**Kick-off: six-axis robot arm for the teaching cells**

Technical colleges order our teaching cells from the catalogue. They now ask for a small six-axis articulated robot arm that works like the ones in industry, and that their own technician can keep running. We plan 200 a year.

**Work.** It handles 3 kg, with the load's centre 50 mm ahead of the tool face. The wrist centre must reach 600 mm from the base axis. The three arm axes need 120°/s and the three wrist axes 250°/s. The base must turn 140° each way and the wrist bend 100° each way. Repeatability is ±0.1 mm. We supply a suction tool with it for workpieces up to 0.25 kg.

**Fits to.** The arm stands on the carriage of our linear track, which leaves 320 x 340 mm and holds it from below with four M8 screws on a 248 x 220 mm rectangle. The tool face follows ISO 9409-1-31.5-4-M5. The cell's cabinet has six 200 V amplifiers for 1,200 W of motors in all. Vacuum comes at 0.6 bar below atmosphere in 4 mm tube.

**Handling and place.** At most 45 kg without plate and tool. Classrooms at 5 to 40 °C, storage down to -10 °C.

**Students.** No cable may hang outside between foot and forearm. When power fails, the loaded arm must hold its pose. If the control fails and an axis runs past its limit at top speed with 3 kg, the arm must stop undamaged.

**Service.** The technician must be able to change any motor with the arm standing on its track, and set the zeros again without measuring equipment.

**Cost.** The works cost of the arm, without cabinet, should stay under €14,000.

Processes and suppliers are open.

---

**What 3 kg asks of six axes**

The load weighs 29 N. With the tool face 95 mm ahead of the wrist centre, it acts 145 mm from the wrist's bend: 4.3 N m, or about 5.3 with the wrist's own weight.

I place the shoulder 130 mm ahead of the base axis, make the upper arm 260 mm long, and run the forearm 300 mm forward on an axis 90 mm above the elbow. Reach is 130 + 260 + √(300² + 90²) = 703 mm. An arm of exactly 600 mm would stand straight at the edge of its work, where straight moves ask very high joint speeds. Mine still has a bent elbow there.

Stretched level, the load alone puts 29 × 0.718 = 21 N m on the shoulder. With the links I estimate 80 N m, and 33 at the elbow. A 400 W motor gives 1.27 N m at 3000 rpm. Through a 120:1 strain-wave unit, whose held flexspline makes it 121:1, and at 70% efficiency, that is 108 N m. I rate J2 at 105.

- J3 needs 33 N m and has 40.
- J4 needs 5.3 when the wrist is bent square, and has 17.
- J5 needs 5.3 and has 7.5.
- J6 carries only off-centre loads. Its 5 N m holds 3 kg at 170 mm off the axis.
- J1 lifts nothing. The stretched arm with its rotor is about 11 kg m², so the 150 N m peak reaches 180°/s in a quarter of a second.

The motors are 400, 400, 200, 100, 50 and 50 W, which uses up the cabinet's 1,200 W.

Planetary gearheads would be cheaper. But 3 arcminutes of play at 0.7 m is 0.6 mm, six times the permitted error, so all six axes get strain-wave units with crossed roller bearings. J1 and J2 share a size, as do J5 and J6, which helps the price.

**Where the motors sit**

A J3 motor in the turret, working through a parallel link, would relieve the shoulder. The motor weighs 1.35 kg, so at 260 mm it costs J2 only 3.4 N m. That does not pay for rods and bearings, so it sits across the elbow, on its axis. The J4 motor lies lengthwise above it, which is what the 90 mm rise is for.

A J6 motor in the wrist would send two leads across a joint that swings 240°, next to students' hands. I put both 50 W motors across the forearm. Each drives a 300 mm toothed belt, and J6 goes on through a shaft and mitre gears. The price is that bending J5 also turns J6's input, which the controller must correct.

**An upper arm with two cheeks**

A single-sided arm saves a casting, but leaves no inside way for the cables past shoulder and elbow. I use two cheeks. The near one bolts to both reducers. The far one has hollow trunnions in ball bearings of 95 and 90 mm bore. Their acetal liners leave 84 and 80 mm, enough for the loom, and for a motor 77 mm over its corners to be drawn out.

A one-piece fork could not be slid over both joints, so the halves meet at a web with three M8 screws and two dowels. The far bearings' outer rings float 1 mm, so the reducers alone locate the links. The trunnions are 0.04 mm oversize. From 20 to -10 °C the larger one loses 95 × 9e-6 × 30 = 0.026 mm of that, so the grip stays.

The cheek's floor is 7 mm thick and at least 100 mm wide. J2's 250 N m peak on that alone gives about 20 MPa. The same peak puts an estimated 330 N m of tilt on J1's rollers, which allow 580. At the foot, 330 N m over 192 mm is 0.86 kN on each of two M10 screws.

**Cables through turning joints**

At J1 a hollow reducer would force the motor off the axis and add a gear pair. Instead the loom lies in a round well in the base and rolls over in a bend of 49 mm radius. J4 has no room for such a loop, so there I accept the hollow reducer and a 26:42 spur pair. Its 0.2 mm of backlash at 21 mm radius, divided by 51, is under 0.02 mm at a tool 95 mm off the axis. Four leads and the air tube, each 4 mm, pass a tube of 15.5 mm bore inside it. They twist 160° over about 0.45 m, or 356° per metre, so the leads must be torsion-grade cable. That takes 360°, so the loose length needs a margin before release.

Each motor and encoder has its own lead from the panel behind the base. The air tube leaves the forearm through a bulkhead elbow and loops to the tool. There a 16 mm cup pulls 201 mm² × 0.06 MPa = 12 N.

**Running into the end**

Software limits do not help when the control fails, and steel on steel would shock the reducers. J1 to J5 therefore meet urethane about 1° past their limits. J1's buffer, 32 x 25 mm, has 20 cm³ and takes 3.5 J/cm³: 70 J against an estimated 55. J2 has 70 against 46, J3 28 against 14, J4 5.9 against 4.3, J5 about 4.3 against 2.3. J6 has no stop. Every motor has a spring-applied brake.

**Making 200 a year**

Motors and reducers weigh 16 kg, which leaves 29 kg for the rest. The links must be aluminium. Milled from solid they would be mostly chips, and die-casting tools would never pay back at 200 a year. So seven pieces are sand cast in A356: base, turret, both arm halves, elbow, forearm and wrist body. That asks for 1.2° of draft, walls of about 7 mm and 2.5 mm of stock on machined faces.

The two forearm covers are identical, so 400 a year share one injection mould. The two upper arm covers differ and are vacuum formed. Drive adapters are turned; the connector panel and the elbow covers are laser cut. The arm stands on a steel plate of 286 x 300 x 20 mm, tapped for the carriage.

**Building it, and opening it again**

Each direct drive is joined on the bench. The J1 and J2 drives go into the turret and the turret onto the base. The near arm half follows, then the elbow, the far half, the forearm and the wrist. The harness is drawn in plugs first as the links go on.

For service, J1's motor stands on its own plate and lifts out through a hatch. J2's and J3's leave through the trunnions, and J5's and J6's are under the forearm covers. For the zeros, gauge pins pass through reamed holes across J2, J3 and J5, and a 4 mm key fits notches across J1, J4 and J6.

**The memo's targets, one by one**

The model that follows still lacks a stop for J6, limit switches and an answer to the folded poses, all named under overrun. That holds up its release.

- 3 kg: met by calculation on every axis. J3 is the tightest, at 33 of 40 N m.
- Reach: met, 703 mm.
- Speed: met, at least 150°/s on the arm and 300°/s on the wrist. These ask 3030 to 4120 rpm, above the motors' rated 3000, so they are for short moves.
- Travel: met, ±160° at the base and ±120° at the wrist.
- Repeatability: to be tested.
- Suction: met, 12 N against 2.5 N, or 6 N sideways at a friction of 0.5. Fast swings are to be tested.
- Carriage, tool face, supply: met. The plate keeps within 320 x 340 mm, with four M8 threads on 248 x 220; the flange has four M5 on 31.5; the motors take 1,200 W.
- Mass: estimated at 38 to 40 kg, to be weighed.
- Temperature: the trunnions keep their grip, and J2's outer ring stays free in use: at 5 °C its seat has lost 120 × 9e-6 × 15 = 0.016 mm of its 0.03 mm of play. At -10 °C, in storage, it grips by 0.002 mm, which does no harm. The whole arm is to be tested.
- Cables: met. Only the air tube is outside, from the forearm on.
- Holding without power: to be tested. J2's brake must hold 80 / 121 = 0.66 N m.
- Overrun: J1 to J5 have enough buffer by estimate, to be tested, if the motor's power is off. One that still pushes adds 250 × 13 / 104 = 31 J at J2, 77 in all against 70; J4 gets about 11 against 5.9, and J3's reducer 130 + 80 = 210 N m against 147: missed. Limit switches must cut the power without the controller, and some 10° ahead of the buffers, since the last 1° passes in 3 to 7 ms; the travel has that to spare. Missed on J6, which only the controller limits: its flange needs a stop on urethane too, to be sized for 3 kg held off-centre and to clear the forearm when J5 is bent, and keeps less than half a turn each way. The stops also guard one joint each, as on other industrial arms: in some folded poses the forearm can reach the turret first, and a failed control can damage the arm there. Tighter stops would not prevent that, since the tool face, 95 mm ahead of the wrist, could still strike; the manual must show these poses. The need stays missed there: a separate safety controller must cut the power ahead of them, or the buyer must allow them.
- Motor change: met for J1, J2, J3, J5 and J6. J2's and J3's motors take their brakes along, and the arm would drop on the technician: it must first stand upright, slung from an eye bolt in the elbow if the motor is dead, with the hardened 5 mm gauge pins put in. At J3, the worse of the two, 33 N m at 56 mm is 590 N, which bends the pin across a 6 mm gap with 290 MPa, and hardened steel bears over 1,000. J4's motor should draw back with its pinion and leave by the elbow's near side, but its two screws sit deep in the housing and need a long key: to be tested.
- Zeros: met, with pins and key.
- Works cost: not costed; quotes must show under €14,000 before release. Sand castings, shared drive sizes and the single cover mould serve it.

design.py (build123d, millimetres) builds the pieces and their assembly, and ends with product, the parts list, where each made piece names the folder of its shop programs. Its other words: bodies: what moves as one, the first standing still; joins: how the copies of a body hold; joints: a tree, each at 0 in the pose drawn; couples: gears, screws, belts and cables; cables: drawn only; order: each copy with the way it comes from, and how far; show: about six seconds of the product at work; stands: false if it is held, hung or bolted down; mounted: what a wall, door or bench holds; carries: the load of its use; yearly: how many are made in a year; spec: the ratings, loads, sizes and flows of such a product; drives: what moves each axis; tools: tool points with their payload. Part 1 of 4:

FILE: design.py
import functools
import math
from typing import NamedTuple

from build123d import *


# ---------------------------------------------------------------- axes
PLATE_T = 20
SHOULDER_X, SHOULDER_Z = 130, 285  # J2 from the J1 axis and from the foot
UPPER_ARM = 260  # J2 to J3
ELBOW_RISE = 90  # J3 to the J4 axis
FOREARM = 300  # J3 to the wrist centre, along J4
FLANGE_X = 95  # wrist centre to the tool face
BASE_H, J1_GAP = 126, 1
J1_LIMIT, J2_RANGE, J3_RANGE, J4_LIMIT, J5_LIMIT = 160, (-60, 120), (-120, 74), 160, 120
OVERRUN = 1  # degrees past a limit at which its buffers are met

BASE = Pos(0, 0, PLATE_T)
TURRET = BASE * Pos(0, 0, BASE_H + J1_GAP)
ARM = BASE * Pos(SHOULDER_X, 0, SHOULDER_Z)
ELBOW = ARM * Pos(0, 0, UPPER_ARM)
WRIST = ELBOW * Pos(FOREARM, 0, ELBOW_RISE)

# ---------------------------------------------------------------- shop sizes
DRAFT = math.tan(math.radians(1.2))
STOCK = 2.5  # on cast faces that are machined
CAST_R = 3  # inside corners of castings
PRINT = 25  # length of a core print
LEAD = 0.5  # lead-in chamfer
SLIP = 0.03  # what a pilot is smaller than its seat, and a pair of round dowels than the holes that slip over them
SEALED_SLIP = 0.1  # the same for a spigot that carries an O-ring
TIGHT = 0.02  # what a press fit's hole is under size
JOURNAL_TIGHT = 0.04  # what the cast trunnions are over size: they grip their bearings until they are 40 K colder than at assembly
FLOAT = 1  # free seat between a support bearing and the shoulder that keeps it on its journal: its outer ring slides, and the crossed rollers across the joint locate the link
PITCH = {3: 0.5, 4: 0.7, 5: 0.8, 6: 1, 8: 1.25, 9: 0.75, 10: 1.5, 16: 2}
CLEAR = {3: 3.4, 4: 4.5, 5: 5.5, 6: 6.6, 8: 9, 10: 11}
HEAD_ROOM = {3: 6.5, 4: 7.5, 5: 9.5, 8: 15, 10: 18}
# Mastering: as the arm stands, a gauge pin passes through reamed holes across J2, J3 and J5, and a flat key lies in matched notches across J1, J4 and J6
ZERO_PIN, WRIST_ZERO_PIN, ZERO_DEPTH = 5, 4, 8
KEY_W, KEY_DEPTH, KEY_L, KEY_CORNER = 4, 3.5, 5, 1.5


# ---------------------------------------------------------------- sketching tools
def at_x(x, z=0):
    return Plane((x, 0, z), x_dir=(0, 1, 0), z_dir=(1, 0, 0))


def at_y(y, x=0, z=0):
    """A side view at y. It faces the near side."""
    return Plane((x, y, z), x_dir=(1, 0, 0), z_dir=(0, -1, 0))


def at_z(z):
    return Plane.XY.offset(z)


def polar(r, angle):
    return r * math.cos(math.radians(angle)), r * math.sin(math.radians(angle))


def ring(count, pcd, first=None):
    return [polar(pcd / 2, (180 / count if first is None else first) + 360 * k / count) for k in range(count)]


def four(u, v, centre=(0, 0)):
    return [(centre[0] + a * u, centre[1] + b * v) for a, b in ((1, 1), (-1, 1), (-1, -1), (1, -1))]


def oblong(u0, u1, v0, v1, r):
    return [(u1 - r, v0 + r, r), (u1 - r, v1 - r, r), (u0 + r, v1 - r, r), (u0 + r, v0 + r, r)]


def normal(a, b):
    """Angle of the outward normal on the tangent from circle a to circle b."""
    return math.degrees(math.atan2(b[1] - a[1], b[0] - a[0]) - math.acos(max(-1, min(1, round((a[2] - b[2]) / math.dist(a[:2], b[:2]), 12)))))


def rim(circle, angle, inset=0):
    du, dv = polar(circle[2] - inset, angle)
    return circle[0] + du, circle[1] + dv


def blend(a, b, r):
    """The circle of radius r (negative: a hollow) that carries an outline on from circle a to circle b."""
    p, q, span = abs(r - a[2]), abs(r - b[2]), math.dist(a[:2], b[:2])
    turn = math.degrees(math.atan2(b[1] - a[1], b[0] - a[0]) + math.copysign(math.acos((p * p + span * span - q * q) / (2 * p * span)), r))
    return (*rim((*a[:2], p), turn), r)


def within(circle, u, r):
    """The circle of radius r at u that touches the top of a larger one from inside."""
    return u, circle[1] + math.sqrt((circle[2] - r) ** 2 - (u - circle[0]) ** 2), r


def corners(points):
    """Circles for an anticlockwise polygon whose corners are (u, v) or (u, v, radius)."""
    circles = []
    for before, (u, v, *r), after in zip(points[-1:] + points[:-1], points, points[1:] + points[:1]):
        a, b = normal((*before[:2], 0), (u, v, 0)), normal((u, v, 0), (*after[:2], 0))
        turn = (b - a + 180) % 360 - 180
        radius = math.copysign(r[0], turn) if r else 0
        circles.append((*rim((u, v, -radius / math.cos(math.radians(turn / 2))), a + turn / 2), radius))
    return circles


def arc_slot(r, start, end, half):
    """Circles for a slot with round ends that runs anticlockwise on radius r."""
    return [(*polar(r, start), half), (0, 0, r + half), (*polar(r, end), half), (0, 0, half - r)]


def wrap(circles, inset=0):
    """For each circle of an outline: where the outline meets it, the middle of its arc, and where it leaves."""
    spans = []
    for before, circle, after in zip(circles[-1:] + circles[:-1], circles, circles[1:] + circles[:1]):
        a, b = normal(before, circle), normal(circle, after)
        turn = (b - a) % 360 if circle[2] >= 0 else -((a - b) % 360)
        spans.append([rim(circle, a + turn * t, inset) for t in (0, 0.5, 1)])
    return spans


def outline(circles, plane=Plane.XY, inset=0):
    """The sketch inside a band laid anticlockwise round circles (u, v, r); a negative r is a hollow."""
    spans, edges = wrap(circles, inset), []
    for (start, middle, end), after in zip(spans, spans[1:] + spans[:1]):
        if math.dist(start, middle) > 1e-4:
            edges.append(Edge.make_three_point_arc(start, middle, end))
        if math.dist(end, after[0]) > 1e-3:
            edges.append(Edge.make_line(end, after[0]))
    return plane * Face(Wire(edges))


def disc(d, plane=Plane.XY, centre=(0, 0)):
    return plane * Pos(*centre) * Face(Wire.make_circle(d / 2))


def spin(profile, plane=Plane.XY, mode=Mode.ADD):
    """Revolves an anticlockwise half section of (radius, height) corners about the plane's normal."""
    revolve(outline(corners(profile), Plane(plane.origin, plane.x_dir, -plane.y_dir)), Axis(plane.origin, plane.z_dir), mode=mode)


def sleeve(inner, outer, z0, z1, edge=0):
    """Half section of a ring between two diameters, with its outer edges chamfered."""
    a, b = inner / 2, outer / 2
    return [(a, z0), (b - edge, z0), (b, z0 + edge), (b, z1 - edge), (b - edge, z1), (a, z1)] if edge else [(a, z0), (b, z0), (b, z1), (a, z1)]


def drafted(circles, y0, y1, parting=0, inset=0, slope=DRAFT):
    """Side views from y0 to y1 that shrink away from the parting, for a ruled loft."""
    return [outline(circles, at_y(y), inset + slope * abs(y - parting)) for y in ([y0, parting, y1] if y0 < parting < y1 else [y0, y1])]


def ahead(angle, r, offset, centre=(0, 0)):
    """The point at r on a ray from the centre, shifted clockwise, square to the ray."""
    return rim((*rim((*centre, r), angle), offset), angle - 90)


def crosswise(point, angle, y=0):
    """The plane across the arm through a point of the side view; its normal points to that angle."""
    nx, nz = polar(1, angle)
    return Plane((point[0], y, point[1]), x_dir=(0, 1, 0), z_dir=(nx, 0, nz))


def flank(circles, index, along, y, parting=0, inset=0):
    """The plane on a drafted flank, so far along the straight that follows circle index."""
    angle = normal(circles[index], circles[(index + 1) % len(circles)])
    (x, z), (nx, nz) = rim(circles[index], angle, inset + DRAFT * abs(y - parting)), polar(1, angle)
    return Plane((x - nz * along, y, z + nx * along), x_dir=(-nz, 0, nx), z_dir=(nx, math.copysign(DRAFT, y - parting), nz))


def behind(plane, depth):
    """The other face of a wall of that depth."""
    return Plane(plane.offset(-depth).origin, plane.x_dir, -plane.z_dir)


def edges_at(part, axis, *levels):
    return [e for level in levels for e in part.edges().filter_by_position(axis, level - 0.01, level + 0.01) if abs((e @ 0.3 - e @ 0.8).dot(axis.direction)) < 0.01]


def blend_in(part, shape, mode=Mode.ADD):
    """Adds or subtracts a shape, and gives the seam the foundry's fillet."""
    skins = [part.part.shells(), shape.shells()]
    add(shape, mode=mode)
    fillet([e for e in part.edges() if all(min(shell.distance_to(e @ 0.4) for shell in skin) < 1e-3 for skin in skins)], CAST_R)


class Holes(NamedTuple):
    """Like holes in a face. kind: drill, flat (bottom), ream, bore (a seat with lead-in), tap (blind) or tap through. way -1 enters from behind the plane."""
    plane: Plane
    points: list
    kind: str
    d: float
    depth: float
    way: int = 1
    lead: float = LEAD

    def mouths(self, lift=0):
        return [Plane(self.plane.from_local_coords((u, v, self.way * lift)), self.plane.x_dir, self.plane.z_dir * self.way) for u, v in self.points]

    def seats(self, frame=Pos(), lift=0):
        return [frame * mouth.location for mouth in self.mouths(lift)]

    def threads(self):
        return [{"male": False, "d": self.d, "pitch": PITCH[self.d], "from": list(a.origin), "to": list(b.origin)} for a, b in zip(self.mouths(), self.mouths(-self.depth))]

    @property
    def drilled(self):
        return self.depth + 3 * PITCH[self.d] if self.kind == "tap" else self.depth


def sink(*patterns):
    """Cuts patterns of holes into the part that is being built."""
    for holes in patterns:
        r, floor = holes.d / 2, [(0, -holes.depth)]
        if holes.kind == "tap":
            core = r - PITCH[holes.d] / 2
            floor = [(0, -holes.drilled), (core, -holes.drilled), (core, -holes.depth)]
        mouth = [(r, -holes.lead), (r + holes.lead, 0)] if holes.kind == "bore" else [(r, 0)]
        cutter = Solid.revolve(outline(corners([*floor, (r, -holes.depth), *mouth, (0, 0)]), Plane.XZ), 360, Axis.Z)
        add([cutter.moved(seat) for seat in holes.seats()], mode=Mode.SUBTRACT)


CENTRE = [(0, 0)]


def on_rim(face, r, angle):
    """The mouth of a mastering notch in the rim of a face; its x points outward."""
    return Plane(face.location * Rot(0, 0, angle) * Pos(r, 0))


def notch(mouth):
    extrude(outline(oblong(-KEY_DEPTH, KEY_DEPTH, -KEY_W / 2, KEY_W / 2, KEY_CORNER), mouth), KEY_L, dir=-mouth.z_dir, mode=Mode.SUBTRACT)


# ---------------------------------------------------------------- bought drives
class Frame(NamedTuple):
    side: float
    corner: float
    flange: float
    pilot: float
    pilot_h: float
    pcd: float
    screw: int
    shaft: float
    shaft_l: float
    flat: float  # from the axis
    brake_l: float
    encoder_d: float
    encoder_l: float
    encoder_turn: float  # of its socket from the power socket


class Motor(NamedTuple):
    watts: int
    frame: Frame
    stator_l: float
    grams: tuple  # stator, rotor, brake, encoder


class Reducer(NamedTuple):
    size: int
    ratio: int
    od: float
    race_l: float
    out_d: float
    length: float
    bolts: tuple  # count, circle and thread of the outer race
    out_bolts: tuple
    grams: int
    feed: str  # motor shaft, hollow shaft or input shaft
    o_rings: tuple = ()  # bores of those in the back and in the output face
    lift: float = 0  # how far a motor plate sets the motor back from the adapter
    series: str = ""  # where it is not the standard one

    @property
    def pitch_r(self):
        return round(self.size * 2.54) / 2

    @property
    def pilot_r(self):
        return (self.od - SLIP) / 2

    @property
    def hat_t(self):
        return 3 if self.feed == "motor shaft" else 6

    @property
    def shaft_end(self):
        return FRAME_60.shaft_l - ADAPTER_T - self.lift

    def outer_points(self):
        return ring(*self.bolts[:2])

    def holding_taps(self):
        return Holes(at_z(self.hat_t), ring(2, self.bolts[1], 0), "tap", 3, 7, -1)

    def output_points(self):
        return ring(*self.out_bolts[:2])

    def output_holes(self):
        return Holes(at_z(self.length), self.output_points(), "tap through", self.out_bolts[2], self.length - self.race_l)


FRAME_60 = Frame(60, 77, 6, 50, 3, 70, 4, 14, 30, 6, 30, 44, 20, 90)
FRAME_40 = Frame(40, 53, 5, 30, 2.5, 46, 4, 8, 25, 3.5, 26, 34, 18, 0)
MOTOR_400 = Motor(400, FRAME_60, 70, (820, 350, 450, 100))
MOTOR_200 = Motor(200, FRAME_60, 52, (560, 240, 450, 100))
MOTOR_100 = Motor(100, FRAME_40, 58, (310, 120, 200, 70))
MOTOR_50 = Motor(50, FRAME_40, 44, (220, 90, 200, 70))
UNIT_2 = Reducer(32, 120, 142, 27, 115, 44, (12, 132, 5), (16, 100, 5), 3100, "motor shaft", (100, 84))
UNIT_1 = UNIT_2._replace(ratio=100, lift=6)  # its crossed rollers bear 580 N m of tilt; J2 at its peak puts 330 on them
UNIT_3 = Reducer(20, 100, 90, 20, 75, 33, (12, 84, 3), (16, 62, 3), 850, "motor shaft", (56, 53))
UNIT_4 = Reducer(17, 50, 80, 19, 64, 31, (12, 74, 3), (16, 54, 3), 900, "hollow shaft", series=", high-torque series, 21 N m rated and 44 at the repeated peak")
UNIT_5 = Reducer(14, 80, 74, 19, 54, 31, (8, 64, 3), (8, 44, 3), 660, "input shaft")
UNIT_6 = UNIT_5._replace(ratio=50)
ADAPTER_T, ADAPTER_RIM, ADAPTER_CUP, ADAPTER_WALL = 10, 6, 8, 2  # under the motor; its bolted rim; depth and wall of the cup that centres the reducer
SPIGOT_D = {32: 122, 20: 78}  # what centres an adapter in its casting, by the size of the reducer: H7 on h6, both cut to gauges
ADAPTER_PIN = (3, 10)
HOLDING_SUNK = 3.2  # counterbores in its rim, for the screws that keep the reducer on; at J3 they nick the spigot
SEAL, SEAL_GRIP = (14, 24, 6), 0.1  # shaft seal: bore, outside, width; what its rubber case is over size
CORD, GROOVE = 1.5, 1.2  # O-rings, and the depth of their grooves
SPIGOT_CORD, SPIGOT_GROOVE = 2.5, (1.7, 3.15, 2)  # O-rings on spigots; their groove: from the end, wide and deep
HOLLOW_D, HOLLOW_BORE, HOLLOW_L, HOLLOW_FLAT = 25, 19, 23, 12  # input end of the J4 unit
INPUT_D, INPUT_L, INPUT_FLAT = 8, 13, 3.5
SUNK = 3.5  # counterbores in the outer race of the wrist units
SOCKET_H, PLUG_H, PLUG_NOSE = 4, 8, 3
POWER_PLUG, ENCODER_PLUG = (10, 8), (8, 7)  # across and along the motor; one after the other they pass every way of the harness
BULKHEAD_D, BULKHEAD_L, BULKHEAD_HOLE, BULKHEAD_NUT = 9, 15, 9.2, (11, 3)  # air unions through a wall: thread, its length, hole; the nut's flats and height
B6819, B6818, B6810, B6001, B698 = (95, 120, 13), (90, 115, 13), (50, 65, 7), (12, 28, 8), (8, 19, 6)
# The buffers are urethane of 95 Shore A, which bears 14 MPa and 3.5 J/cm3 at half its height. An overrun at top speed with 3 kg brings, each way:
#        links + rotor and wave generator + weight     buffers           bear    stroke     force    in the reducer, against its momentary rating
#   J1   34 + 21 + 0 = 55 J                            one of 32 x 25    70 J    11 mm      10 kN    480 of 647 N m
#   J2   14 + 21 + 11 = 46 J                           two of 20 x 32    70 J    13 mm      7 kN     400 of 686 N m
#   J3   7.4 + 3.8 + 2.8 = 14 J                        two of 18 x 16    28 J    5.6 mm     5 kN     130 of 147 N m
#   J4   1 + 2.5 + 0.8 = 4.3 J                         12 x 7 x 20       5.9 J   8.5 mm     1 kN     35 of 91 N m
J1_BUFFER, J2_BUFFER, J3_BUFFER = (32, 25, 6, 6), (20, 32, 6, 8), (18, 16, 5, 6)  # across, high, stud and its length
POST, WRIST_PAD = (24, 22, 16, 20), (12, 10, 4, 6)
CLAMP_FOOT, CLAMP_BAND, CLAMP_W = 5, 2, 12  # rubber-lined band clamps on a tapped foot
LOOP_CLAMP, ARM_CLAMP = (17, 19), (23, 10)  # their openings, drawn tight on the loom
CLAMP_TAP = Holes(Plane.XY, CENTRE, "tap through", 4, 6, -1)


def clamp_holes(face, wall, sunk=0):
    """For the screw that holds a clamp on the far side of a wall: its hole, and the counterbore if it has one."""
    return [Holes(face, CENTRE, "drill", CLEAR[4], wall + 0.5), *[Holes(face, CENTRE, "flat", 8.5, sunk)] * bool(sunk)]


def adapter_pin(unit, drive):
    """The hole in a casting that clocks a drive."""
    return Holes(drive.offset(-ADAPTER_RIM), [polar(unit.bolts[1] / 2, 90)], "ream", ADAPTER_PIN[0] + SLIP, ADAPTER_PIN[1] - ADAPTER_RIM + 1)


def adapter_seat(unit, drive):
    return Holes(drive.offset(-ADAPTER_RIM), CENTRE, "bore", SPIGOT_D[unit.size], ADAPTER_T - ADAPTER_RIM + 1)


# ---------------------------------------------------------------- plate and base
PLATE_W, PLATE_FRONT, PLATE_BACK = 286, -120, 180
FOOT, FOOT_H, FOOT_BOLTS, FOOT_SEAT = 208, 28, 176, 17
RELIEF_W, RELIEF_H = 86, 4
RELIEF = oblong(-RELIEF_W / 2, RELIEF_W / 2, -FOOT / 2 - 14, -78, 11)
COLUMN_R, COLUMN_TOP_R, BAND_R, BAND_Z = 101, 104, 109, 102
COLUMN_Z = (FOOT_H + 1, BAND_Z - 4)
BASE_ROOM_R, LIP_R, LIP_H = 96, 101, 4
DECK_Z = 10  # floor of the well in which the cable loop rolls
PLINTH_R, PLINTH_WALL, PLINTH_Z, PLINTH_UNDER, PLINTH_SPOT = 70, 7, 70, 57, 112  # carries the J1 output, and is the well's inner wall
LOOP_R = 84.5  # from J1 to the middle of the loom
SHELF, SHELF_Z, SHELF_T, TAPE_T = arc_slot(88, 5, 135, 12), 108, 6, 0.5  # carries the loop's upper run where its bend never comes
TAPE = arc_slot(86, 5, 135, 7)
RIB_T = 6
BOX_W, BOX_H, BOX_Y, BOX_WALL = 124, 106, 150, 11  # connector box
STRIP_L, STRIP_W, STRIP_T, STRIP_Z, STRIP_SCREWS, PAD_Y = 90, 19, 3, 113, 72, -110
STOP_PAD_Z, STOP_PAD_Y, STOP_W, STOP_Y, STOP_FOOT = 110, 112, 68, (118, 150), 14  # the block on the connector box that carries J1's buffers
STOP_R, STOP_Z, STOP_ANGLE = 130, 143, 180 - J1_LIMIT - OVERRUN  # where the turret's post meets a buffer
STOP_PIN, STOP_PINS = (8, 16), [(side * 9, sum(STOP_Y) / 2) for side in (1, -1)]  # take the block's shear
J1_NOTCH_ANGLE = 135
RATING_Z, RATING_SPAN, RATING_T = (35, 53), 17, 0.4  # the bright plate on the column; degrees to each side
J1_SEAT = PLINTH_Z - 4
CLAMP_ANGLE = 116  # where the harness is held on the deck
FOOT_POINTS = four(FOOT_BOLTS / 2, FOOT_BOLTS / 2)
FOOT_PINS = [(FOOT_BOLTS / 2 + 4, -64), (-FOOT_BOLTS / 2 - 4, 64)]  # a round dowel places the foot, and a diamond pin clocks it
FOOT_PIN, FOOT_PIN_LAND = (8, 20), 1.5  # its lands let the holes' distance stray by 0.08
PANEL = Plane((0, BOX_Y, BOX_H / 2), x_dir=(-1, 0, 0), z_dir=(0, 1, 0))
PANEL_W, PANEL_H, PANEL_T = 118, 102, 5
PANEL_POINTS = four(53, 45)
RECEPTACLES, RECEPTACLE_SHELLS = [(18, -22), (-20, -22)], (30, 24)  # power and signals differ in shell, gender and key, so neither takes the other's plug
RECEPTACLE_KEYS = (90, 210)
UNION_AT, EARTH_AT = (-44, -22), (44, -8)
CELL_COVER_AT, CELL_COVER_T, CELL_WINDOW, CELL_COVER = (0, 20), 3, (46, 18), (54, 20)  # cell and board come out on a cover of their own; half sizes
BOARD_AT, BOARD_SIZE, BOARD_SCREWS, BOARD_GAP = (-23.5, 0), (42, 32, 1.6), (17.5, 12.5), 8
BOARD_CORNER, BOARD_PLUG_X, BOARD_PLUG_Y = 2, 16, 4
BATTERY_AT, BATTERY_SIZE, BATTERY_SCREWS = (22, 0), (34, 30, 18), 19

FOOT_CLEAR = Holes(at_z(0), FOOT_POINTS, "drill", CLEAR[10], FOOT_SEAT + 1, -1)
FOOT_SINKS = Holes(at_z(FOOT_H + 1), FOOT_POINTS, "flat", HEAD_ROOM[10], FOOT_H + 1 - FOOT_SEAT)
FOOT_DOWELS = Holes(at_z(0), FOOT_PINS, "ream", FOOT_PIN[0], FOOT_PIN[1] / 2 + 0.5, -1)  # they end just over the pins, which cannot lift out
PLINTH_FACE = Holes(at_z(PLINTH_UNDER - STOCK - 1), CENTRE, "flat", PLINTH_SPOT, STOCK + 1, -1)
PLINTH_TOP = Holes(at_z(PLINTH_Z + 2 * STOCK), CENTRE, "flat", UNIT_1.out_d + 9, 2 * STOCK)
PLINTH_PILOT = Holes(at_z(PLINTH_Z), CENTRE, "bore", UNIT_1.out_d, PLINTH_Z - J1_SEAT)
PLINTH_BOLTS = Holes(at_z(PLINTH_UNDER), UNIT_1.output_points(), "drill", CLEAR[UNIT_1.out_bolts[2]], J1_SEAT - PLINTH_UNDER, -1)
DECK_FACE = Plane((*polar(LOOP_R, CLAMP_ANGLE), 0), x_dir=(*polar(1, CLAMP_ANGLE + 90), 0), z_dir=(0, 0, -1))
DECK_CLAMP = clamp_holes(DECK_FACE, DECK_Z, 3)
STOP_TAPS = Holes(at_z(STOP_PAD_Z), four(STOP_W / 2 - 9, 8, (0, sum(STOP_Y) / 2)), "tap through", 8, STOP_PAD_Z - BOX_H + BOX_WALL - 1)
STOP_DOWELS = Holes(at_z(STOP_PAD_Z), STOP_PINS, "ream", STOP_PIN[0] - TIGHT, STOP_PIN[1] / 2)
BASE_NOTCH = on_rim(at_z(BASE_H), BAND_R, J1_NOTCH_ANGLE)
BOX_TAPS = Holes(PANEL, PANEL_POINTS, "tap", 4, 8)
STRIP_TAPS = Holes(at_y(PAD_Y, z=STRIP_Z), ring(2, STRIP_SCREWS, 0), "tap", 5, 9)
PLATE_TAPS = Holes(at_z(PLATE_T), FOOT_POINTS, "tap through", 10, PLATE_T)
PLATE_DOWELS = Holes(at_z(PLATE_T), FOOT_PINS, "ream", FOOT_PIN[0] - TIGHT, 10)
PLATE_FIXING = Holes(at_z(0), four(124, 110, (0, 30)), "tap", 8, 12, -1)  # to the track's carriage, from below


@functools.cache
def make_mounting_plate():
    with BuildPart() as part:
        with BuildSketch(), Locations((0, (PLATE_FRONT + PLATE_BACK) / 2)):
            Rectangle(PLATE_W, PLATE_BACK - PLATE_FRONT)
        extrude(amount=PLATE_T)
        sink(PLATE_TAPS, PLATE_DOWELS, PLATE_FIXING)
    return part.part


@functools.cache
def base_skin():
    top, low, half = BASE_H + LIP_H + 2 * STOCK, -2 * STOCK, FOOT / 2
    with BuildPart() as part:
        spin([(0, low), (half - 1, low), (half - 1, FOOT_H - 2), (COLUMN_R, COLUMN_Z[0], 5), (COLUMN_TOP_R, COLUMN_Z[1], 4), (BAND_R, BAND_Z + 1, 2), (BAND_R, top), (0, top)])
        loft(drafted(oblong(-half - 2, half + 2, low - 8, FOOT_H + 1, 5), -half, half), ruled=True)
        loft(drafted(oblong(-BOX_W / 2 - 1, BOX_W / 2 + 1, low - 8, BOX_H + 1, 10), BAND_R / 2, BOX_Y + STOCK, BAND_R / 2), ruled=True)
        loft(drafted(oblong(-STOP_W / 2 - 3, STOP_W / 2 + 3, BOX_H - 9, STOP_PAD_Z + STOCK + 2, 3), BAND_R / 2, BOX_Y + STOCK, BAND_R / 2), ruled=True)
        loft(drafted(oblong(-STRIP_L / 2 - 2, STRIP_L / 2 + 2, BAND_Z, top + 8, 3), PAD_Y, -BASE_ROOM_R, -BASE_ROOM_R), ruled=True)
        loft(drafted(oblong(-FOOT, FOOT, low, top, 10), -BOX_Y - 5, BOX_Y + 5), ruled=True, mode=Mode.INTERSECT)
    return part.part


@functools.cache
def base_room():
    """The well with the connector box, and the hollow of the plinth."""
    top, under, hollow = BASE_H + PRINT, PLINTH_UNDER - STOCK, PLINTH_R - PLINTH_WALL
    with BuildPart() as shelf:
        extrude(outline(SHELF, at_z(SHELF_Z)), SHELF_T, dir=(0, 0, -1))
        fillet(edges_at(shelf, Axis.Z, SHELF_Z, SHELF_Z - SHELF_T), 2)
    with BuildPart() as part:
        spin([(0, J1_SEAT + STOCK), (UNIT_1.out_d / 2 - 7, J1_SEAT + STOCK, 3), (UNIT_1.out_d / 2 - 3, PLINTH_Z + STOCK, 3), (PLINTH_R - 1, PLINTH_Z + STOCK, 4), (PLINTH_R + 1, DECK_Z, 3), (BASE_ROOM_R - 1, DECK_Z, 3), (BASE_ROOM_R + 1, top), (0, top)])
        add(shelf.part, mode=Mode.SUBTRACT)
        spin([(0, -PRINT), (hollow + 2, -PRINT), (hollow - 1, under, 4), (0, under)])
        w, h = BOX_W / 2 - BOX_WALL, BOX_H / 2 - BOX_WALL + 1
        extrude(outline(oblong(-w, w, -h, h, 10), PANEL.offset(PRINT)), -(BOX_Y + PRINT - PLINTH_R - 3))
    return part.part


@functools.cache
def make_base():
    with BuildPart() as part:
        add(base_skin())
        add(base_room(), mode=Mode.SUBTRACT)
        split(bisect_by=at_z(0))
        split(bisect_by=at_z(BASE_H + LIP_H), keep=Keep.BOTTOM)
        split(bisect_by=PANEL, keep=Keep.BOTTOM)
        spin(sleeve(2 * LIP_R, 2 * BOX_Y, BASE_H, BASE_H + PRINT), mode=Mode.SUBTRACT)
        with Locations((0, STOP_PAD_Y, STOP_PAD_Z)):
            Box(BOX_W, BOX_Y, 10, align=(Align.CENTER, Align.MIN, Align.MIN), mode=Mode.SUBTRACT)
        extrude(outline(RELIEF), RELIEF_H, dir=(0, 0, 1), mode=Mode.SUBTRACT)
        sink(FOOT_CLEAR, FOOT_SINKS, FOOT_DOWELS, PLINTH_FACE, PLINTH_TOP, PLINTH_PILOT, PLINTH_BOLTS, *DECK_CLAMP, STOP_TAPS, STOP_DOWELS, BOX_TAPS, STRIP_TAPS)
        notch(BASE_NOTCH)
    return part.part


def make_rating_plate():
    low, high = [(COLUMN_R + (COLUMN_TOP_R - COLUMN_R) * (z - COLUMN_Z[0]) / (COLUMN_Z[1] - COLUMN_Z[0]), z) for z in RATING_Z]
    with BuildPart() as part:
        section = corners([high, low, *[(r + RATING_T, z) for r, z in (low, high)]])
        revolve(outline(section, Plane.XZ.rotated((0, 0, 270 - RATING_SPAN))), Axis.Z, 2 * RATING_SPAN)
    return part.part


def buffer_seat(side):
    along, way = Vector(*polar(1, 90 - side * STOP_ANGLE)), Vector(*polar(1, 90 - side * (STOP_ANGLE + 90)))
    return Plane(along * STOP_R - way * (POST[0] / 2 + J1_BUFFER[1]) + Vector(0, 0, STOP_Z), x_dir=(0, 0, 1), z_dir=way)


def stop_half(y):
    """Half the width of the stop block's horn."""
    seat = buffer_seat(1).origin
    return seat.X + (y - seat.Y) * math.tan(math.radians(STOP_ANGLE))


STOP_LEDGE, STOP_TOP = STOP_PAD_Z + STOP_FOOT, STOP_Z + J1_BUFFER[0] / 2
STOP_EDGE = oblong(-STOP_W / 2, STOP_W / 2, *STOP_Y, 3)
STOP_HORN = corners([(side * stop_half(y), y, 1) for side, y in ((1, STOP_Y[0]), (1, STOP_Y[1]), (-1, STOP_Y[1]), (-1, STOP_Y[0]))])
STOP_HOLES = [Holes(at_z(STOP_LEDGE), STOP_TAPS.points, "flat", 14, 8), Holes(at_z(STOP_LEDGE), STOP_TAPS.points, "drill", CLEAR[8], STOP_FOOT)]
BUFFER_TAPS = [Holes(buffer_seat(side), CENTRE, "tap", J1_BUFFER[2], J1_BUFFER[3] + 0.5) for side in (1, -1)]
BLOCK_DOWELS = Holes(at_z(STOP_PAD_Z), STOP_PINS, "ream", STOP_PIN[0] + SLIP, STOP_PIN[1] / 2 + 1, -1)


def make_stop_block():
    with BuildPart() as part:
        extrude(outline(STOP_EDGE, at_z(STOP_PAD_Z)), STOP_FOOT, dir=(0, 0, 1))
        extrude(outline(STOP_HORN, at_z(STOP_LEDGE)), STOP_TOP - STOP_LEDGE, dir=(0, 0, 1))
        sink(*STOP_HOLES, *BUFFER_TAPS, BLOCK_DOWELS)
    return part.part


def make_flat(circles, thickness, *patterns):
    """A piece cut from sheet."""
    with BuildPart() as part:
        extrude(outline(circles), thickness, dir=(0, 0, 1))
        sink(*patterns)
    return part.part


def pierced(thickness, points, d, kind="drill"):
    return Holes(at_z(thickness), points, kind, d, thickness)


STRIP = oblong(-STRIP_L / 2, STRIP_L / 2, -STRIP_W / 2, STRIP_W / 2, 2)
STRIP_HOLES = [pierced(STRIP_T, STRIP_TAPS.points, CLEAR[5])]
PANEL_EDGE = oblong(-PANEL_W / 2, PANEL_W / 2, -PANEL_H / 2, PANEL_H / 2, 7)
UNION_HOLE = pierced(PANEL_T, [UNION_AT], BULKHEAD_HOLE)
PANEL_HOLES = [pierced(PANEL_T, PANEL_POINTS, CLEAR[4]), *[pierced(PANEL_T, [centre], shell + 0.5) for centre, shell in zip(RECEPTACLES, RECEPTACLE_SHELLS)], UNION_HOLE]
RECEPTACLE_TAPS = pierced(PANEL_T, [p for centre, shell in zip(RECEPTACLES, RECEPTACLE_SHELLS) for p in four(shell / 2, shell / 2, centre)], 3, "tap through")
BOARD_TAPS = Holes(Plane.XY, four(*BOARD_SCREWS, BOARD_AT), "tap through", 3, CELL_COVER_T, -1)
BATTERY_TAPS = Holes(Plane.XY, [(BATTERY_AT[0] + s * BATTERY_SCREWS, BATTERY_AT[1]) for s in (1, -1)], "tap through", 3, CELL_COVER_T, -1)
EARTH_TAP = Holes(Plane.XY, [EARTH_AT], "tap through", 4, PANEL_T, -1)
CELL_COVER_HOLES = pierced(CELL_COVER_T, ring(2, CELL_WINDOW[0] + CELL_COVER[0], 0), CLEAR[3])
CELL_COVER_TAPS = pierced(PANEL_T, [(u, CELL_COVER_AT[1]) for u, _ in CELL_COVER_HOLES.points], 3, "tap through")
CELL_COVER_EDGE = [(u, v, 3) for u, v in four(CELL_COVER[0] - 3, CELL_COVER[1] - 3)]
PANEL_WINDOW = [(u, v, 2) for u, v in four(CELL_WINDOW[0] - 2, CELL_WINDOW[1] - 2, CELL_COVER_AT)]
PANEL_TAPS = [RECEPTACLE_TAPS, CELL_COVER_TAPS, EARTH_TAP]


def make_index_strip():
    return make_flat(STRIP, STRIP_T, *STRIP_HOLES)


def make_connector_panel():
    with BuildPart() as part:
        extrude(outline(PANEL_EDGE), PANEL_T, dir=(0, 0, 1))
        extrude(outline(PANEL_WINDOW), PANEL_T, dir=(0, 0, 1), mode=Mode.SUBTRACT)
        sink(*PANEL_HOLES, *PANEL_TAPS)
    return part.part


def make_battery_cover():
    return make_flat(CELL_COVER_EDGE, CELL_COVER_T, CELL_COVER_HOLES, BOARD_TAPS, BATTERY_TAPS)


def make_battery_board():
    w, h, t = BOARD_SIZE
    return make_flat(oblong(-w / 2, w / 2, -h / 2, h / 2, BOARD_CORNER), t, pierced(t, four(*BOARD_SCREWS), 3.2))


# ---------------------------------------------------------------- turret; its origin is on J1, under the ring
RING_R, RING_H, DRUM_R, DRUM_TOP_R, DRUM_H, CROWN_R, CROWN_H = 113, 28, 103, 98, 80, 50, 90
TURRET_HALF, TURRET_EDGE, TURRET_WALL, BARREL_R = 69, 12, 6.5, 78
J2_Z = SHOULDER_Z - BASE_H - J1_GAP
WEDGE = [(49, 33, 20), (SHOULDER_X, J2_Z, BARREL_R), (-73, 237, -120), (-89, 84, 15), (-89, 72, 15), (-56, 42, 15)]
FLOOR_Z, SKIRT_R, HUB_R, FLOOR_HOLE = 11, 103, 74, 108
POST_D = 15  # cast posts
FLOOR_CLAMP_AT = (81, 160)  # radius and angle of the clamp on the moving end of the J1 loop
CHEEK_IN, CHEEK_OUT, OUTPUT_Y = 72, 95, -80  # faces of the upper arm's cheeks, and of the J2 and J3 outputs
J1_DRIVE = Plane((0, 0, J1_SEAT + UNIT_1.length - BASE_H - J1_GAP), x_dir=(-1, 0, 0), z_dir=(0, 0, -1))
J2_CENTRE, J2_SOCKET_ANGLE = (SHOULDER_X, J2_Z), 202.5  # the motor's power plug faces the hatch
J2_DRIVE = Plane(at_y(OUTPUT_Y + UNIT_2.length, *J2_CENTRE).location * Rot(0, 0, J2_SOCKET_ANGLE))
J2_WALL_T, J2_WALL_HOLE = 18, 116  # the hole as cored
LOOP_SLOT = arc_slot(LOOP_R, 188, 212, 11)  # where the harness comes up
HATCH_L, HATCH_W, HATCH_T, HATCH_PLAY, HATCH_DEEPEST = 129, 110, 5, 0.2, 25  # the J1 motor lifts straight out through the hatch
HATCH_CENTRE, HATCH_SLOPE, HATCH_LEDGE, WINDOW_L, WINDOW_W = (-3, 132), 118, 11, 105, 88
HATCH = crosswise(HATCH_CENTRE, HATCH_SLOPE)
HATCH_EDGE = oblong(-HATCH_W / 2, HATCH_W / 2, -HATCH_L / 2, HATCH_L / 2, 10)
HATCH_WINDOW = oblong(-WINDOW_W / 2, WINDOW_W / 2, -WINDOW_L / 2, WINDOW_L / 2, 16)
WEDGE_ROOM = [(u, v, r - TURRET_WALL) for u, v, r in WEDGE]
WEDGE_ROOM[2:3] = [(67, 185, 8), (57, 160, -6), (-56, 99, -6), (-79, 89, 8)]  # it steps down round the hatch's ledge
ANVIL_R, ANVIL_ANGLE, ANVIL_Y, ANVIL_D, ANVIL_T = 104, 186.5, 22, 28, 12  # J2 back: the arm's buffers land in two seats of the cover, whose floor points at the axis
ANVIL_PAD = oblong(1 - WINDOW_W / 2, WINDOW_W / 2 - 1, 1 - WINDOW_L / 2, -8, 15)
BAR_L, BAR_W, BAR_H, BAR_SUNK, BAR_PLAY, BAR_PAD = 92, 22, 27, 3, 0.1, 15  # J2 forward: a bar let into the underside carries two buffers, which the web meets end-on
BAR_ANGLE, BAR_OFFSET, BAR_BUFFER_H, BAR_BUFFER_Y, BAR_SCREWS = normal(*WEDGE[:2]), 48, 16, 30, 26
BAR = crosswise(ahead(BAR_ANGLE, BARREL_R - BAR_SUNK, BAR_OFFSET, J2_CENTRE), BAR_ANGLE)
BAR_EDGE = oblong(-BAR_L / 2, BAR_L / 2, -BAR_W / 2, BAR_W / 2, 5.5)


def radial(r, angle, z):
    return Plane((*polar(r, angle), z), x_dir=(0, 0, 1), z_dir=(*polar(1, angle), 0))


HUB_FACE = J1_DRIVE.offset(-ADAPTER_RIM)
J1_POCKET, J1_PIN = adapter_seat(UNIT_1, J1_DRIVE), adapter_pin(UNIT_1, J1_DRIVE)
J1_TAPS = Holes(HUB_FACE, UNIT_1.outer_points(), "tap", 5, 13)
POST_SPOT = Holes(radial(RING_R, 0, STOP_Z - BASE_H - J1_GAP), CENTRE, "flat", POST[0] + 1, 1)
POST_TAP = Holes(POST_SPOT.plane.offset(-POST_SPOT.depth), CENTRE, "tap", POST[2], POST[3] + 1)  # the stop of J1
TURRET_NOTCH = on_rim(behind(Plane.XY, 0), RING_R, -J1_NOTCH_ANGLE)
BAR_TAPS = Holes(BAR, ring(2, BAR_SCREWS, 0), "tap", 8, BAR_PAD + 1)
BAR_HOLES = [Holes(at_z(BAR_H), BAR_TAPS.points, "flat", 14, 12), pierced(BAR_H, BAR_TAPS.points, CLEAR[8])]
BAR_BUFFER_TAPS = Holes(at_y(BAR_W / 2, z=BAR_BUFFER_H), ring(2, 2 * BAR_BUFFER_Y, 0), "tap", J2_BUFFER[2], J2_BUFFER[3] + 1, -1)
ANVIL = crosswise(ahead(ANVIL_ANGLE, ANVIL_R, 0, J2_CENTRE), ANVIL_ANGLE - 90)
ANVIL_SEATS = Holes(Plane(HATCH.location.inverse() * ANVIL.location).offset(ANVIL_D / 2), ring(2, 2 * ANVIL_Y, 0), "flat", ANVIL_D, ANVIL_D / 2)
FLOOR_FACE = Plane((*polar(*FLOOR_CLAMP_AT), LIP_H), x_dir=(*polar(1, FLOOR_CLAMP_AT[1] + 90), 0), z_dir=(0, 0, -1))
J2_WAY = Plane((SHOULDER_X, 0, J2_Z), x_dir=(polar(1, 65)[0], 0, polar(1, 65)[1]), z_dir=(0, 1, 0))  # along its x the harness rises to J2
WALL_FACE = J2_WAY.offset(TURRET_HALF).shift_origin(J2_WAY.from_local_coords((-102, 0, TURRET_HALF)))  # behind it the harness is held
FLOOR_CLAMP, WALL_CLAMP = clamp_holes(FLOOR_FACE, FLOOR_Z - LIP_H), clamp_holes(WALL_FACE, TURRET_WALL)
J2_POCKET = Holes(at_y(-TURRET_HALF, SHOULDER_X, J2_Z), CENTRE, "bore", UNIT_2.od + 2 * ADAPTER_WALL + 0.5, TURRET_HALF + J2_DRIVE.origin.Y + ADAPTER_RIM, lead=1)
J2_SEAT, J2_PIN = [holes(UNIT_2, J2_DRIVE)._replace(depth=J2_WALL_T + 1) for holes in (adapter_seat, adapter_pin)]
J2_TAPS = Holes(J2_SEAT.plane, UNIT_2.outer_points(), "tap", 5, 13)
J2_BEARING = Holes(at_y(TURRET_HALF, SHOULDER_X, J2_Z), CENTRE, "bore", B6819[1] + SLIP, B6819[2] + FLOAT, -1)
TURRET_ZERO = Holes(J2_BEARING.plane, [(-66, 15)], "ream", ZERO_PIN, ZERO_DEPTH, -1)
HATCH_TAPS = Holes(HATCH, four(HATCH_W / 2 - 9, HATCH_L / 2 - 9), "tap through", 4, HATCH_LEDGE + 1)
INDEX_TAP = Holes(radial(RING_R, 270, 4), CENTRE, "tap", 3, 6)
HATCH_HOLES = [pierced(HATCH_T, HATCH_TAPS.points, CLEAR[4])]


@functools.cache
def turret_skin():
    low = HUB_FACE.origin.Z - STOCK
    with BuildPart() as wedge:
        loft(drafted(WEDGE, -TURRET_HALF, TURRET_HALF), ruled=True)
        fillet(edges_at(wedge, Axis.Y, -TURRET_HALF, TURRET_HALF), TURRET_EDGE)
    with BuildPart() as drum:
        spin([(0, low - 5), (HUB_R, low), (HUB_R + 1, -STOCK - 3, 3), (RING_R, -STOCK), (RING_R, RING_H, 3), (DRUM_R, RING_H + 2, 4), (DRUM_TOP_R, DRUM_H, 9), (CROWN_R, CROWN_H), (0, CROWN_H)], Plane.XY.rotated((0, 0, 180)))
    with BuildPart() as part:
        add(drum.part)
        blend_in(part, wedge.part)
    return part.part


@functools.cache
def turret_room():
    half, seat = TURRET_HALF - TURRET_WALL, J2_SEAT.plane.origin.Y
    axis = at_y(0, SHOULDER_X, J2_Z)
    with BuildPart() as bearing_boss:
        spin([(0, -CHEEK_OUT), (B6819[1] / 2 + 9.5, -CHEEK_OUT), (B6819[1] / 2 + 3.5, B6819[2] + 6 - TURRET_HALF, 3), (0, B6819[2] + 6 - TURRET_HALF)], axis)
    with BuildPart() as bar_pad:
        foot, top = BAR_W / 2 + 9, BAR_W / 2
        extrude(outline(corners([(-top, -BAR_PAD, 4), (top, -BAR_PAD, 4), (foot, -1), (-foot, -1)]), Plane(BAR.origin, BAR.y_dir, BAR.x_dir)), half + 1, both=True)
    with BuildPart() as part:
        loft(drafted(WEDGE_ROOM, -half, half), ruled=True)
        fillet(edges_at(part, Axis.Y, -half, half), TURRET_EDGE - TURRET_WALL)
        spin([(0, FLOOR_Z), (DRUM_R - 6, FLOOR_Z, 5), (DRUM_TOP_R - 6, DRUM_H - 5, 4), (CROWN_R, CROWN_H - TURRET_WALL), (0, CROWN_H - TURRET_WALL)])
        back, bead = -seat - J2_WALL_T, BARREL_R - TURRET_WALL - 1
        spin([(0, back), (bead - 1, back, CAST_R), (bead + 2, back - 5, 2), (BARREL_R, back - 5, 2), (BARREL_R, CHEEK_OUT), (0, CHEEK_OUT)], axis, Mode.SUBTRACT)
        blend_in(part, bearing_boss.part, Mode.SUBTRACT)
        spin([(0, -CHEEK_OUT), (POST_D / 2 + 1, -CHEEK_OUT), (POST_D / 2, ZERO_DEPTH + 5 - TURRET_HALF, 3), (0, ZERO_DEPTH + 5 - TURRET_HALF)], axis.shift_origin(axis.from_local_coords(TURRET_ZERO.points[0])), Mode.SUBTRACT)
        add(bar_pad.part, mode=Mode.SUBTRACT)
        boss = POST_TAP.drilled + 6
        spin([(0, -boss), (POST_TAP.d - 3, -boss, 3), (POST_TAP.d - 1, -2), (0, -2)], POST_TAP.plane, Mode.SUBTRACT)
        end, bore, far = TURRET_HALF + PRINT, J2_POCKET.d / 2 - STOCK - 0.5, B6819[1] / 2 - 3
        spin([(0, -end), (far - 1, -end), (far, 0), (J2_WALL_HOLE / 2, 0), (J2_WALL_HOLE / 2, STOCK - seat), (bore, STOCK - seat, 3), (bore, TURRET_HALF), (bore - 2, end), (0, end)], axis)
        extrude(disc(FLOOR_HOLE, at_z(FLOOR_Z + 1)), HUB_FACE.origin.Z - FLOOR_Z - PRINT)
        extrude(outline(HATCH_WINDOW, HATCH, STOCK), HATCH_LEDGE + 3, both=True)
        extrude(outline(HATCH_EDGE, HATCH.offset(STOCK), STOCK), HATCH_DEEPEST + PRINT / 2)
    return part.part


@functools.cache
def make_turret():
    low = HUB_FACE.origin.Z
    with BuildPart() as part:
        add(turret_skin())
        add(turret_room(), mode=Mode.SUBTRACT)
        spin([(0, low - 10), (RING_R + 5, low - 10), (RING_R + 5, 0), (SKIRT_R, 0), (SKIRT_R, LIP_H), (HUB_R - 1, LIP_H), (HUB_R - 1, low), (0, low)], mode=Mode.SUBTRACT)
        extrude(outline(LOOP_SLOT), FLOOR_Z + 5, dir=(0, 0, 1), mode=Mode.SUBTRACT)
        extrude(outline(HATCH_EDGE, HATCH, -HATCH_PLAY), HATCH_DEEPEST, mode=Mode.SUBTRACT)
        extrude(outline(HATCH_WINDOW, HATCH), -HATCH_LEDGE - 2, mode=Mode.SUBTRACT)
        extrude(outline(BAR_EDGE, BAR, -BAR_PLAY), BAR_SUNK + 1, mode=Mode.SUBTRACT)
        notch(TURRET_NOTCH)
        sink(J1_POCKET, J1_TAPS, J1_PIN, POST_SPOT, POST_TAP, BAR_TAPS, *FLOOR_CLAMP, *WALL_CLAMP, J2_POCKET, J2_SEAT, J2_TAPS, J2_PIN, J2_BEARING, TURRET_ZERO, HATCH_TAPS, INDEX_TAP)
    return part.part


def make_turret_cover():
    with BuildPart() as part:
        extrude(outline(HATCH_EDGE), HATCH_T, dir=(0, 0, 1))
        extrude(outline(ANVIL_PAD), ANVIL_T, dir=(0, 0, -1))
        sink(*HATCH_HOLES, ANVIL_SEATS)
    return part.part


def make_buffer_bar():
    return make_flat(BAR_EDGE, BAR_H, *BAR_HOLES, BAR_BUFFER_TAPS)


# The J1 motor stands on a plate of its own. Four screws, reached through the hatch, free it, and the wave generator comes out on its shaft
J1_PLATE_SIDE, J1_PLATE_D, J1_PLATE_PCD, J1_PLATE_SPIGOT, J1_PLATE_SPIGOT_L = 84, 102, 94, 82, 6
J1_PLATE_T = UNIT_1.lift + J1_PLATE_SPIGOT_L
J1_PLATE_HOLES = [Holes(Plane.XY, ring(4, FRAME_60.pcd), "tap", FRAME_60.screw, 6.5, -1), Holes(Plane.XY, ring(4, J1_PLATE_PCD), "drill", CLEAR[FRAME_60.screw], UNIT_1.lift, -1)]


def motor_bore(face, end):
    """Seal seat and motor pilot, from the far end to the face on which the motor stands."""
    pilot, seal, step = FRAME_60.pilot / 2, SEAL[1] / 2, face + FRAME_60.pilot_h + 0.5
    return [(seal, end), (seal, step + LEAD), (seal + LEAD, step), (pilot, step), (pilot, face + LEAD), (pilot + LEAD, face)]


def spigot_profile(seat, root, end):
    r = (seat - SEALED_SLIP) / 2
    return [(r, root), (r, end - LEAD), (r - LEAD, end)]


def spigot_groove(seat, end):
    """Cuts the groove of the O-ring on a spigot."""
    land, width, depth = SPIGOT_GROOVE
    spin(sleeve(seat - 2 * depth, seat + 1, end - land - width, end - land), mode=Mode.SUBTRACT)


J1_PLATE_OUTSIDE = [(J1_PLATE_D / 2, 0), (J1_PLATE_D / 2, UNIT_1.lift), *spigot_profile(J1_PLATE_SPIGOT, UNIT_1.lift, J1_PLATE_T)]


def make_j1_motor_plate():
    with BuildPart() as part:
        spin(J1_PLATE_OUTSIDE + motor_bore(0, J1_PLATE_T))
        Box(J1_PLATE_SIDE, J1_PLATE_SIDE, 3 * J1_PLATE_T, mode=Mode.INTERSECT)
        spigot_groove(J1_PLATE_SPIGOT, J1_PLATE_T)
        sink(*J1_PLATE_HOLES)
    return part.part

def adapter_profile(unit):
    """Outside, cup and bore. Its origin is on the face that meets the reducer; the motor, or its plate, stands behind it."""
    cup, spigot, seat = unit.od / 2, (SPIGOT_D[unit.size] - SLIP) / 2, J1_PLATE_SPIGOT / 2
    r = cup + ADAPTER_WALL
    outside = [(spigot - LEAD, -ADAPTER_T), (spigot, LEAD - ADAPTER_T), (spigot, -ADAPTER_RIM), (r - LEAD, -ADAPTER_RIM), (r, LEAD - ADAPTER_RIM), (r, ADAPTER_CUP)]
    inside = [(seat, 0), (seat, 2 * LEAD - ADAPTER_T), (seat + LEAD, -ADAPTER_T)] if unit.lift else motor_bore(-ADAPTER_T, 0)
    return outside, [(cup + LEAD, ADAPTER_CUP), (cup, ADAPTER_CUP - LEAD), (cup, 0)], inside


def adapter_holes(unit):
    """Bolts, motor or its plate, the two screws that keep the reducer on, and the pin. The motor's holes are blind: the reducer's grease lies behind them."""
    back, held = at_z(-ADAPTER_RIM), unit.holding_taps().points
    return [Holes(back, unit.outer_points(), "drill", CLEAR[unit.bolts[2]], ADAPTER_RIM, -1), Holes(at_z(-ADAPTER_T), ring(4, J1_PLATE_PCD if unit.lift else FRAME_60.pcd), "tap", FRAME_60.screw, 6.5, -1),
            Holes(at_z(-ADAPTER_T), held, "flat", HEAD_ROOM[3], ADAPTER_T - ADAPTER_RIM + HOLDING_SUNK, -1), Holes(back, held, "drill", CLEAR[3], ADAPTER_RIM, -1), Holes(back, adapter_pin(unit, Plane.XY).points, "ream", ADAPTER_PIN[0] - TIGHT, ADAPTER_RIM, -1)]


def make_adapter(unit):
    outside, cup, inside = adapter_profile(unit)
    with BuildPart() as part:
        spin(outside + cup + inside)
        sink(*adapter_holes(unit))
    return part.part


def make_j1_adapter():
    return make_adapter(UNIT_1)


def make_j2_adapter():
    return make_adapter(UNIT_2)


def make_j3_adapter():
    return make_adapter(UNIT_3)


# ---------------------------------------------------------------- upper arm; its origin is on J2
LOW_END, TOP_END = (0, 0, 72), (0, UPPER_ARM, 51)
CHEEK = [LOW_END, blend(LOW_END, TOP_END, -650), TOP_END, blend(TOP_END, LOW_END, 750)]
TRAY_Y, TRAY_RIM = 79, 7  # floor and rim of the cheeks' hollows
ARM_PARTING = TRAY_Y - 1
FRONT_RIM, BACK_RIM = [(u, v, r - TRAY_RIM) for u, v, r in CHEEK[1::2]]
LOW_BOSS, TOP_BOSS = [(u, v, 5 - r) for u, v, r in (LOW_END, TOP_END)]
TRAYS = {
    1: [(u, v, r - TRAY_RIM) for u, v, r in CHEEK],
    -1: [LOW_BOSS, blend(LOW_BOSS, FRONT_RIM, 5), FRONT_RIM, blend(FRONT_RIM, TOP_BOSS, 5), TOP_BOSS, blend(BACK_RIM, TOP_BOSS, 5), BACK_RIM, blend(LOW_BOSS, BACK_RIM, 5)],
}
NOSE_ANGLE, NOSE_OFFSET = 69, 10.5  # the web's nose stands square to the forward buffers at half their stroke
HEEL_ANGLE, HEEL_OFFSET = ANVIL_ANGLE + J2_RANGE[0] - OVERRUN, J2_BUFFER[1] + DRAFT * ANVIL_Y  # its heel carries the back buffers
WEB = corners([(*ahead(NOSE_ANGLE, 79.5, NOSE_OFFSET), 3), (*ahead(NOSE_ANGLE, 105, NOSE_OFFSET), 10), (40, 147, 10), (-6, 113.5, 10),
               (*ahead(HEEL_ANGLE, ANVIL_R + 17, HEEL_OFFSET), 3), (*ahead(HEEL_ANGLE, ANVIL_R - 13, HEEL_OFFSET), 4), (-7, 93, 10)])  # clears turret and elbow with the buffers squeezed
WEB_ROOM = [(17, 105, 8), (20, 104, 8), (19.5, 107, 8)]
HORN, HORN_Y = [(38.5, 178.5, 3), (38.5, 202, 3), (28, 194.5, 4), (28, 194, 4)], 24  # stands on each cheek and carries a buffer for each end of J3
WEB_POINTS, WEB_PINS = [(34, 87), (32, 128), (-12, 103)], [(38, 107), (3, 110)]
ARM_RIBS = [((-71, 70), (45, 149)), ((44, 163), (-58, 205))]
TRUNNIONS = [(0, B6819, 87), (UPPER_ARM, B6818, 83)]  # height, bearing, and the seat of the liner that guards the cables; each motor passes through its liner
LINER_Y, LINER_WALL, LINER_LIP, LINER_FLANGE, LINER_GRIP = 77, 1.5, 2.5, 3, 0.1
LINER_BARB, LINER_RAMP, LINER_PLAY = 0.3, 1.7, 0.3  # a barb round its nose snaps out behind the trunnion, and keeps it in when cold or creep has taken its grip
FAR_POSTS, EARTH_POST, EARTH_Y = [(-46, 72), (-39, 187)], (-27, 210), 88.5
COVER_RIM, COVER_Y, COVER_WALL, COVER_EDGE, COVER_INSET, COVER_LEAN = CHEEK_OUT + 0.4, 118, 2.2, 17, 1.5, 0.2
DIMPLE_D, DIMPLE_H, SPACER_L = 13, 5.8, 15
AXES = [LOW_END[:2], TOP_END[:2]]
J3_DRIVE = Plane((0, OUTPUT_Y + UNIT_3.length, 0), x_dir=(0, 0, 1), z_dir=(0, -1, 0))

ARM_PILOTS = [Holes(at_y(1 - CHEEK_IN, z=z), CENTRE, "bore", unit.out_d, -OUTPUT_Y - CHEEK_IN + 1, -1, 1.5) for z, unit in ((0, UNIT_2), (UPPER_ARM, UNIT_3))]
ARM_BOLTS = [Holes(at_y(-CHEEK_OUT, z=z), unit.output_points(), "drill", CLEAR[unit.out_bolts[2]], CHEEK_OUT + OUTPUT_Y) for z, unit in ((0, UNIT_2), (UPPER_ARM, UNIT_3))]
# A sealed cap shuts the grease room of J2 and of J3, and carries the cover. With it off, a key reaches the screw in the motor's shaft, and the motor draws out on the far side
CAP_D, CAP_T, CAP_PCD, CAP_SPIGOT, CAP_SPIGOT_L, CAP_POST_D = 36, 4, 27, 16, 9, 14
CAP_END = SPACER_L + CAP_SPIGOT_L
CAP_OUTSIDE = [(CAP_POST_D / 2 - LEAD, 0), (CAP_POST_D / 2, LEAD), (CAP_POST_D / 2, SPACER_L - CAP_T), (CAP_D / 2, SPACER_L - CAP_T), (CAP_D / 2, SPACER_L), *spigot_profile(CAP_SPIGOT, SPACER_L, CAP_END)]
CAP_HOLES = Holes(at_z(SPACER_L - CAP_T), ring(3, CAP_PCD), "drill", CLEAR[4], CAP_T, -1)
CAP_COVER_TAP = Holes(Plane.XY, CENTRE, "tap", 6, 10, -1)
CAP_SEATS = Holes(at_y(-CHEEK_OUT), AXES, "bore", CAP_SPIGOT, CHEEK_OUT + OUTPUT_Y, lead=1)
CAP_TAPS = Holes(CAP_SEATS.plane, [(x + u, z + v) for x, z in AXES for u, v in CAP_HOLES.points], "tap", 4, 8.5)
J3_ZERO_R = 56
ARM_ZEROS = {side: Holes(at_y(side * CHEEK_OUT), points, "ream", ZERO_PIN, CHEEK_OUT - CHEEK_IN + 0.5, -side) for side, points in ((1, TURRET_ZERO.points), (-1, [(0, UPPER_ARM - J3_ZERO_R)]))}
FAR_SPACERS = Holes(at_y(CHEEK_OUT), FAR_POSTS, "tap", 6, 10, -1)
EARTH_SPOT = Holes(at_y(CHEEK_OUT + STOCK), [EARTH_POST], "flat", POST_D + 5, CHEEK_OUT + STOCK - EARTH_Y, -1)
ARM_EARTH = Holes(at_y(EARTH_Y), [EARTH_POST], "tap", 4, 8, -1)
TRAY_FACE = Plane((0, CHEEK_IN, 160), x_dir=(0, 0, 1), z_dir=(0, -1, 0))  # behind it the harness is held between J2 and J3
TRAY_CLAMP = clamp_holes(TRAY_FACE, TRAY_Y - CHEEK_IN, 2.5)
LINER_SPOTS = [Holes(at_y(CHEEK_OUT, z=z), CENTRE, "flat", bore + 2 * LINER_FLANGE + 1, CHEEK_OUT - LINER_Y, -1) for z, _, bore in TRUNNIONS]
LINER_SEATS = [Holes(at_y(LINER_Y, z=z), CENTRE, "bore", bore, LINER_Y - TURRET_HALF + bearing[2], -1) for z, bearing, bore in TRUNNIONS]
WEB_TAPS = Holes(at_y(0), WEB_POINTS, "tap", 8, 16, -1)
WEB_BOLTS = Holes(at_y(0), WEB_POINTS, "drill", CLEAR[8], TRAY_Y)
WEB_SINKS = Holes(at_y(CHEEK_OUT), WEB_POINTS, "flat", HEAD_ROOM[8], CHEEK_OUT - TRAY_Y + 2, -1)
WEB_DOWELS = {side: Holes(at_y(0), WEB_PINS, "ream", d, 10, side) for side, d in ((1, 6 + SLIP), (-1, 6 - TIGHT))}
COLLAR_D = 125
CRADLE_X, CRADLE_ANGLE, CRADLE_D = 74, 26, 46  # J3 down: the collar comes to lie between two buffers, so far from J3 and to each side of its keel; the cut that bevels each horn


def cradle(side):
    """The seat of a buffer that points at the J4 axis when the elbow is folded down."""
    folded = Pos(0, 0, UPPER_ARM) * Rot(0, J3_RANGE[1] + OVERRUN, 0)
    return Plane(folded * Pos(CRADLE_X, 0, ELBOW_RISE) * Rot(side * CRADLE_ANGLE, 0, 0) * Pos(0, 0, -COLLAR_D / 2 - J3_BUFFER[1]))


def stud_hole(seat, buffer):
    return Holes(seat, CENTRE, "tap", buffer[2], buffer[3] + 0.5)


def arm_flank(side, circles, index, along, y):
    return flank(circles, index, along, side * y, side * CHEEK_IN, -DRAFT * CHEEK_IN)


TAIL_SEAT_Y = 48  # J3 up: the other two buffers enter seats under the elbow's tail
CRADLE_SPOTS = {side: Holes(cradle(side).offset(12), CENTRE, "flat", CRADLE_D, 12) for side in (-1, 1)}
HEEL_TAPS = {side: stud_hole(arm_flank(side, WEB, 4, 10, ANVIL_Y), J2_BUFFER) for side in (-1, 1)}
HEEL_GROOVE, HEEL_GROOVE_DEPTH = [(-20, 0, 9), (24, 0, 9)], 10  # the turret's edges beside the hatch enter these as the buffers yield
HEEL_GROOVE_AT = {side: arm_flank(side, WEB, 4, 10, CHEEK_IN - 10) for side in (-1, 1)}
HORN_TAPS = {side: [stud_hole(seat, J3_BUFFER) for seat in (cradle(side), arm_flank(side, HORN, 3, 10, TAIL_SEAT_Y))] for side in (-1, 1)}
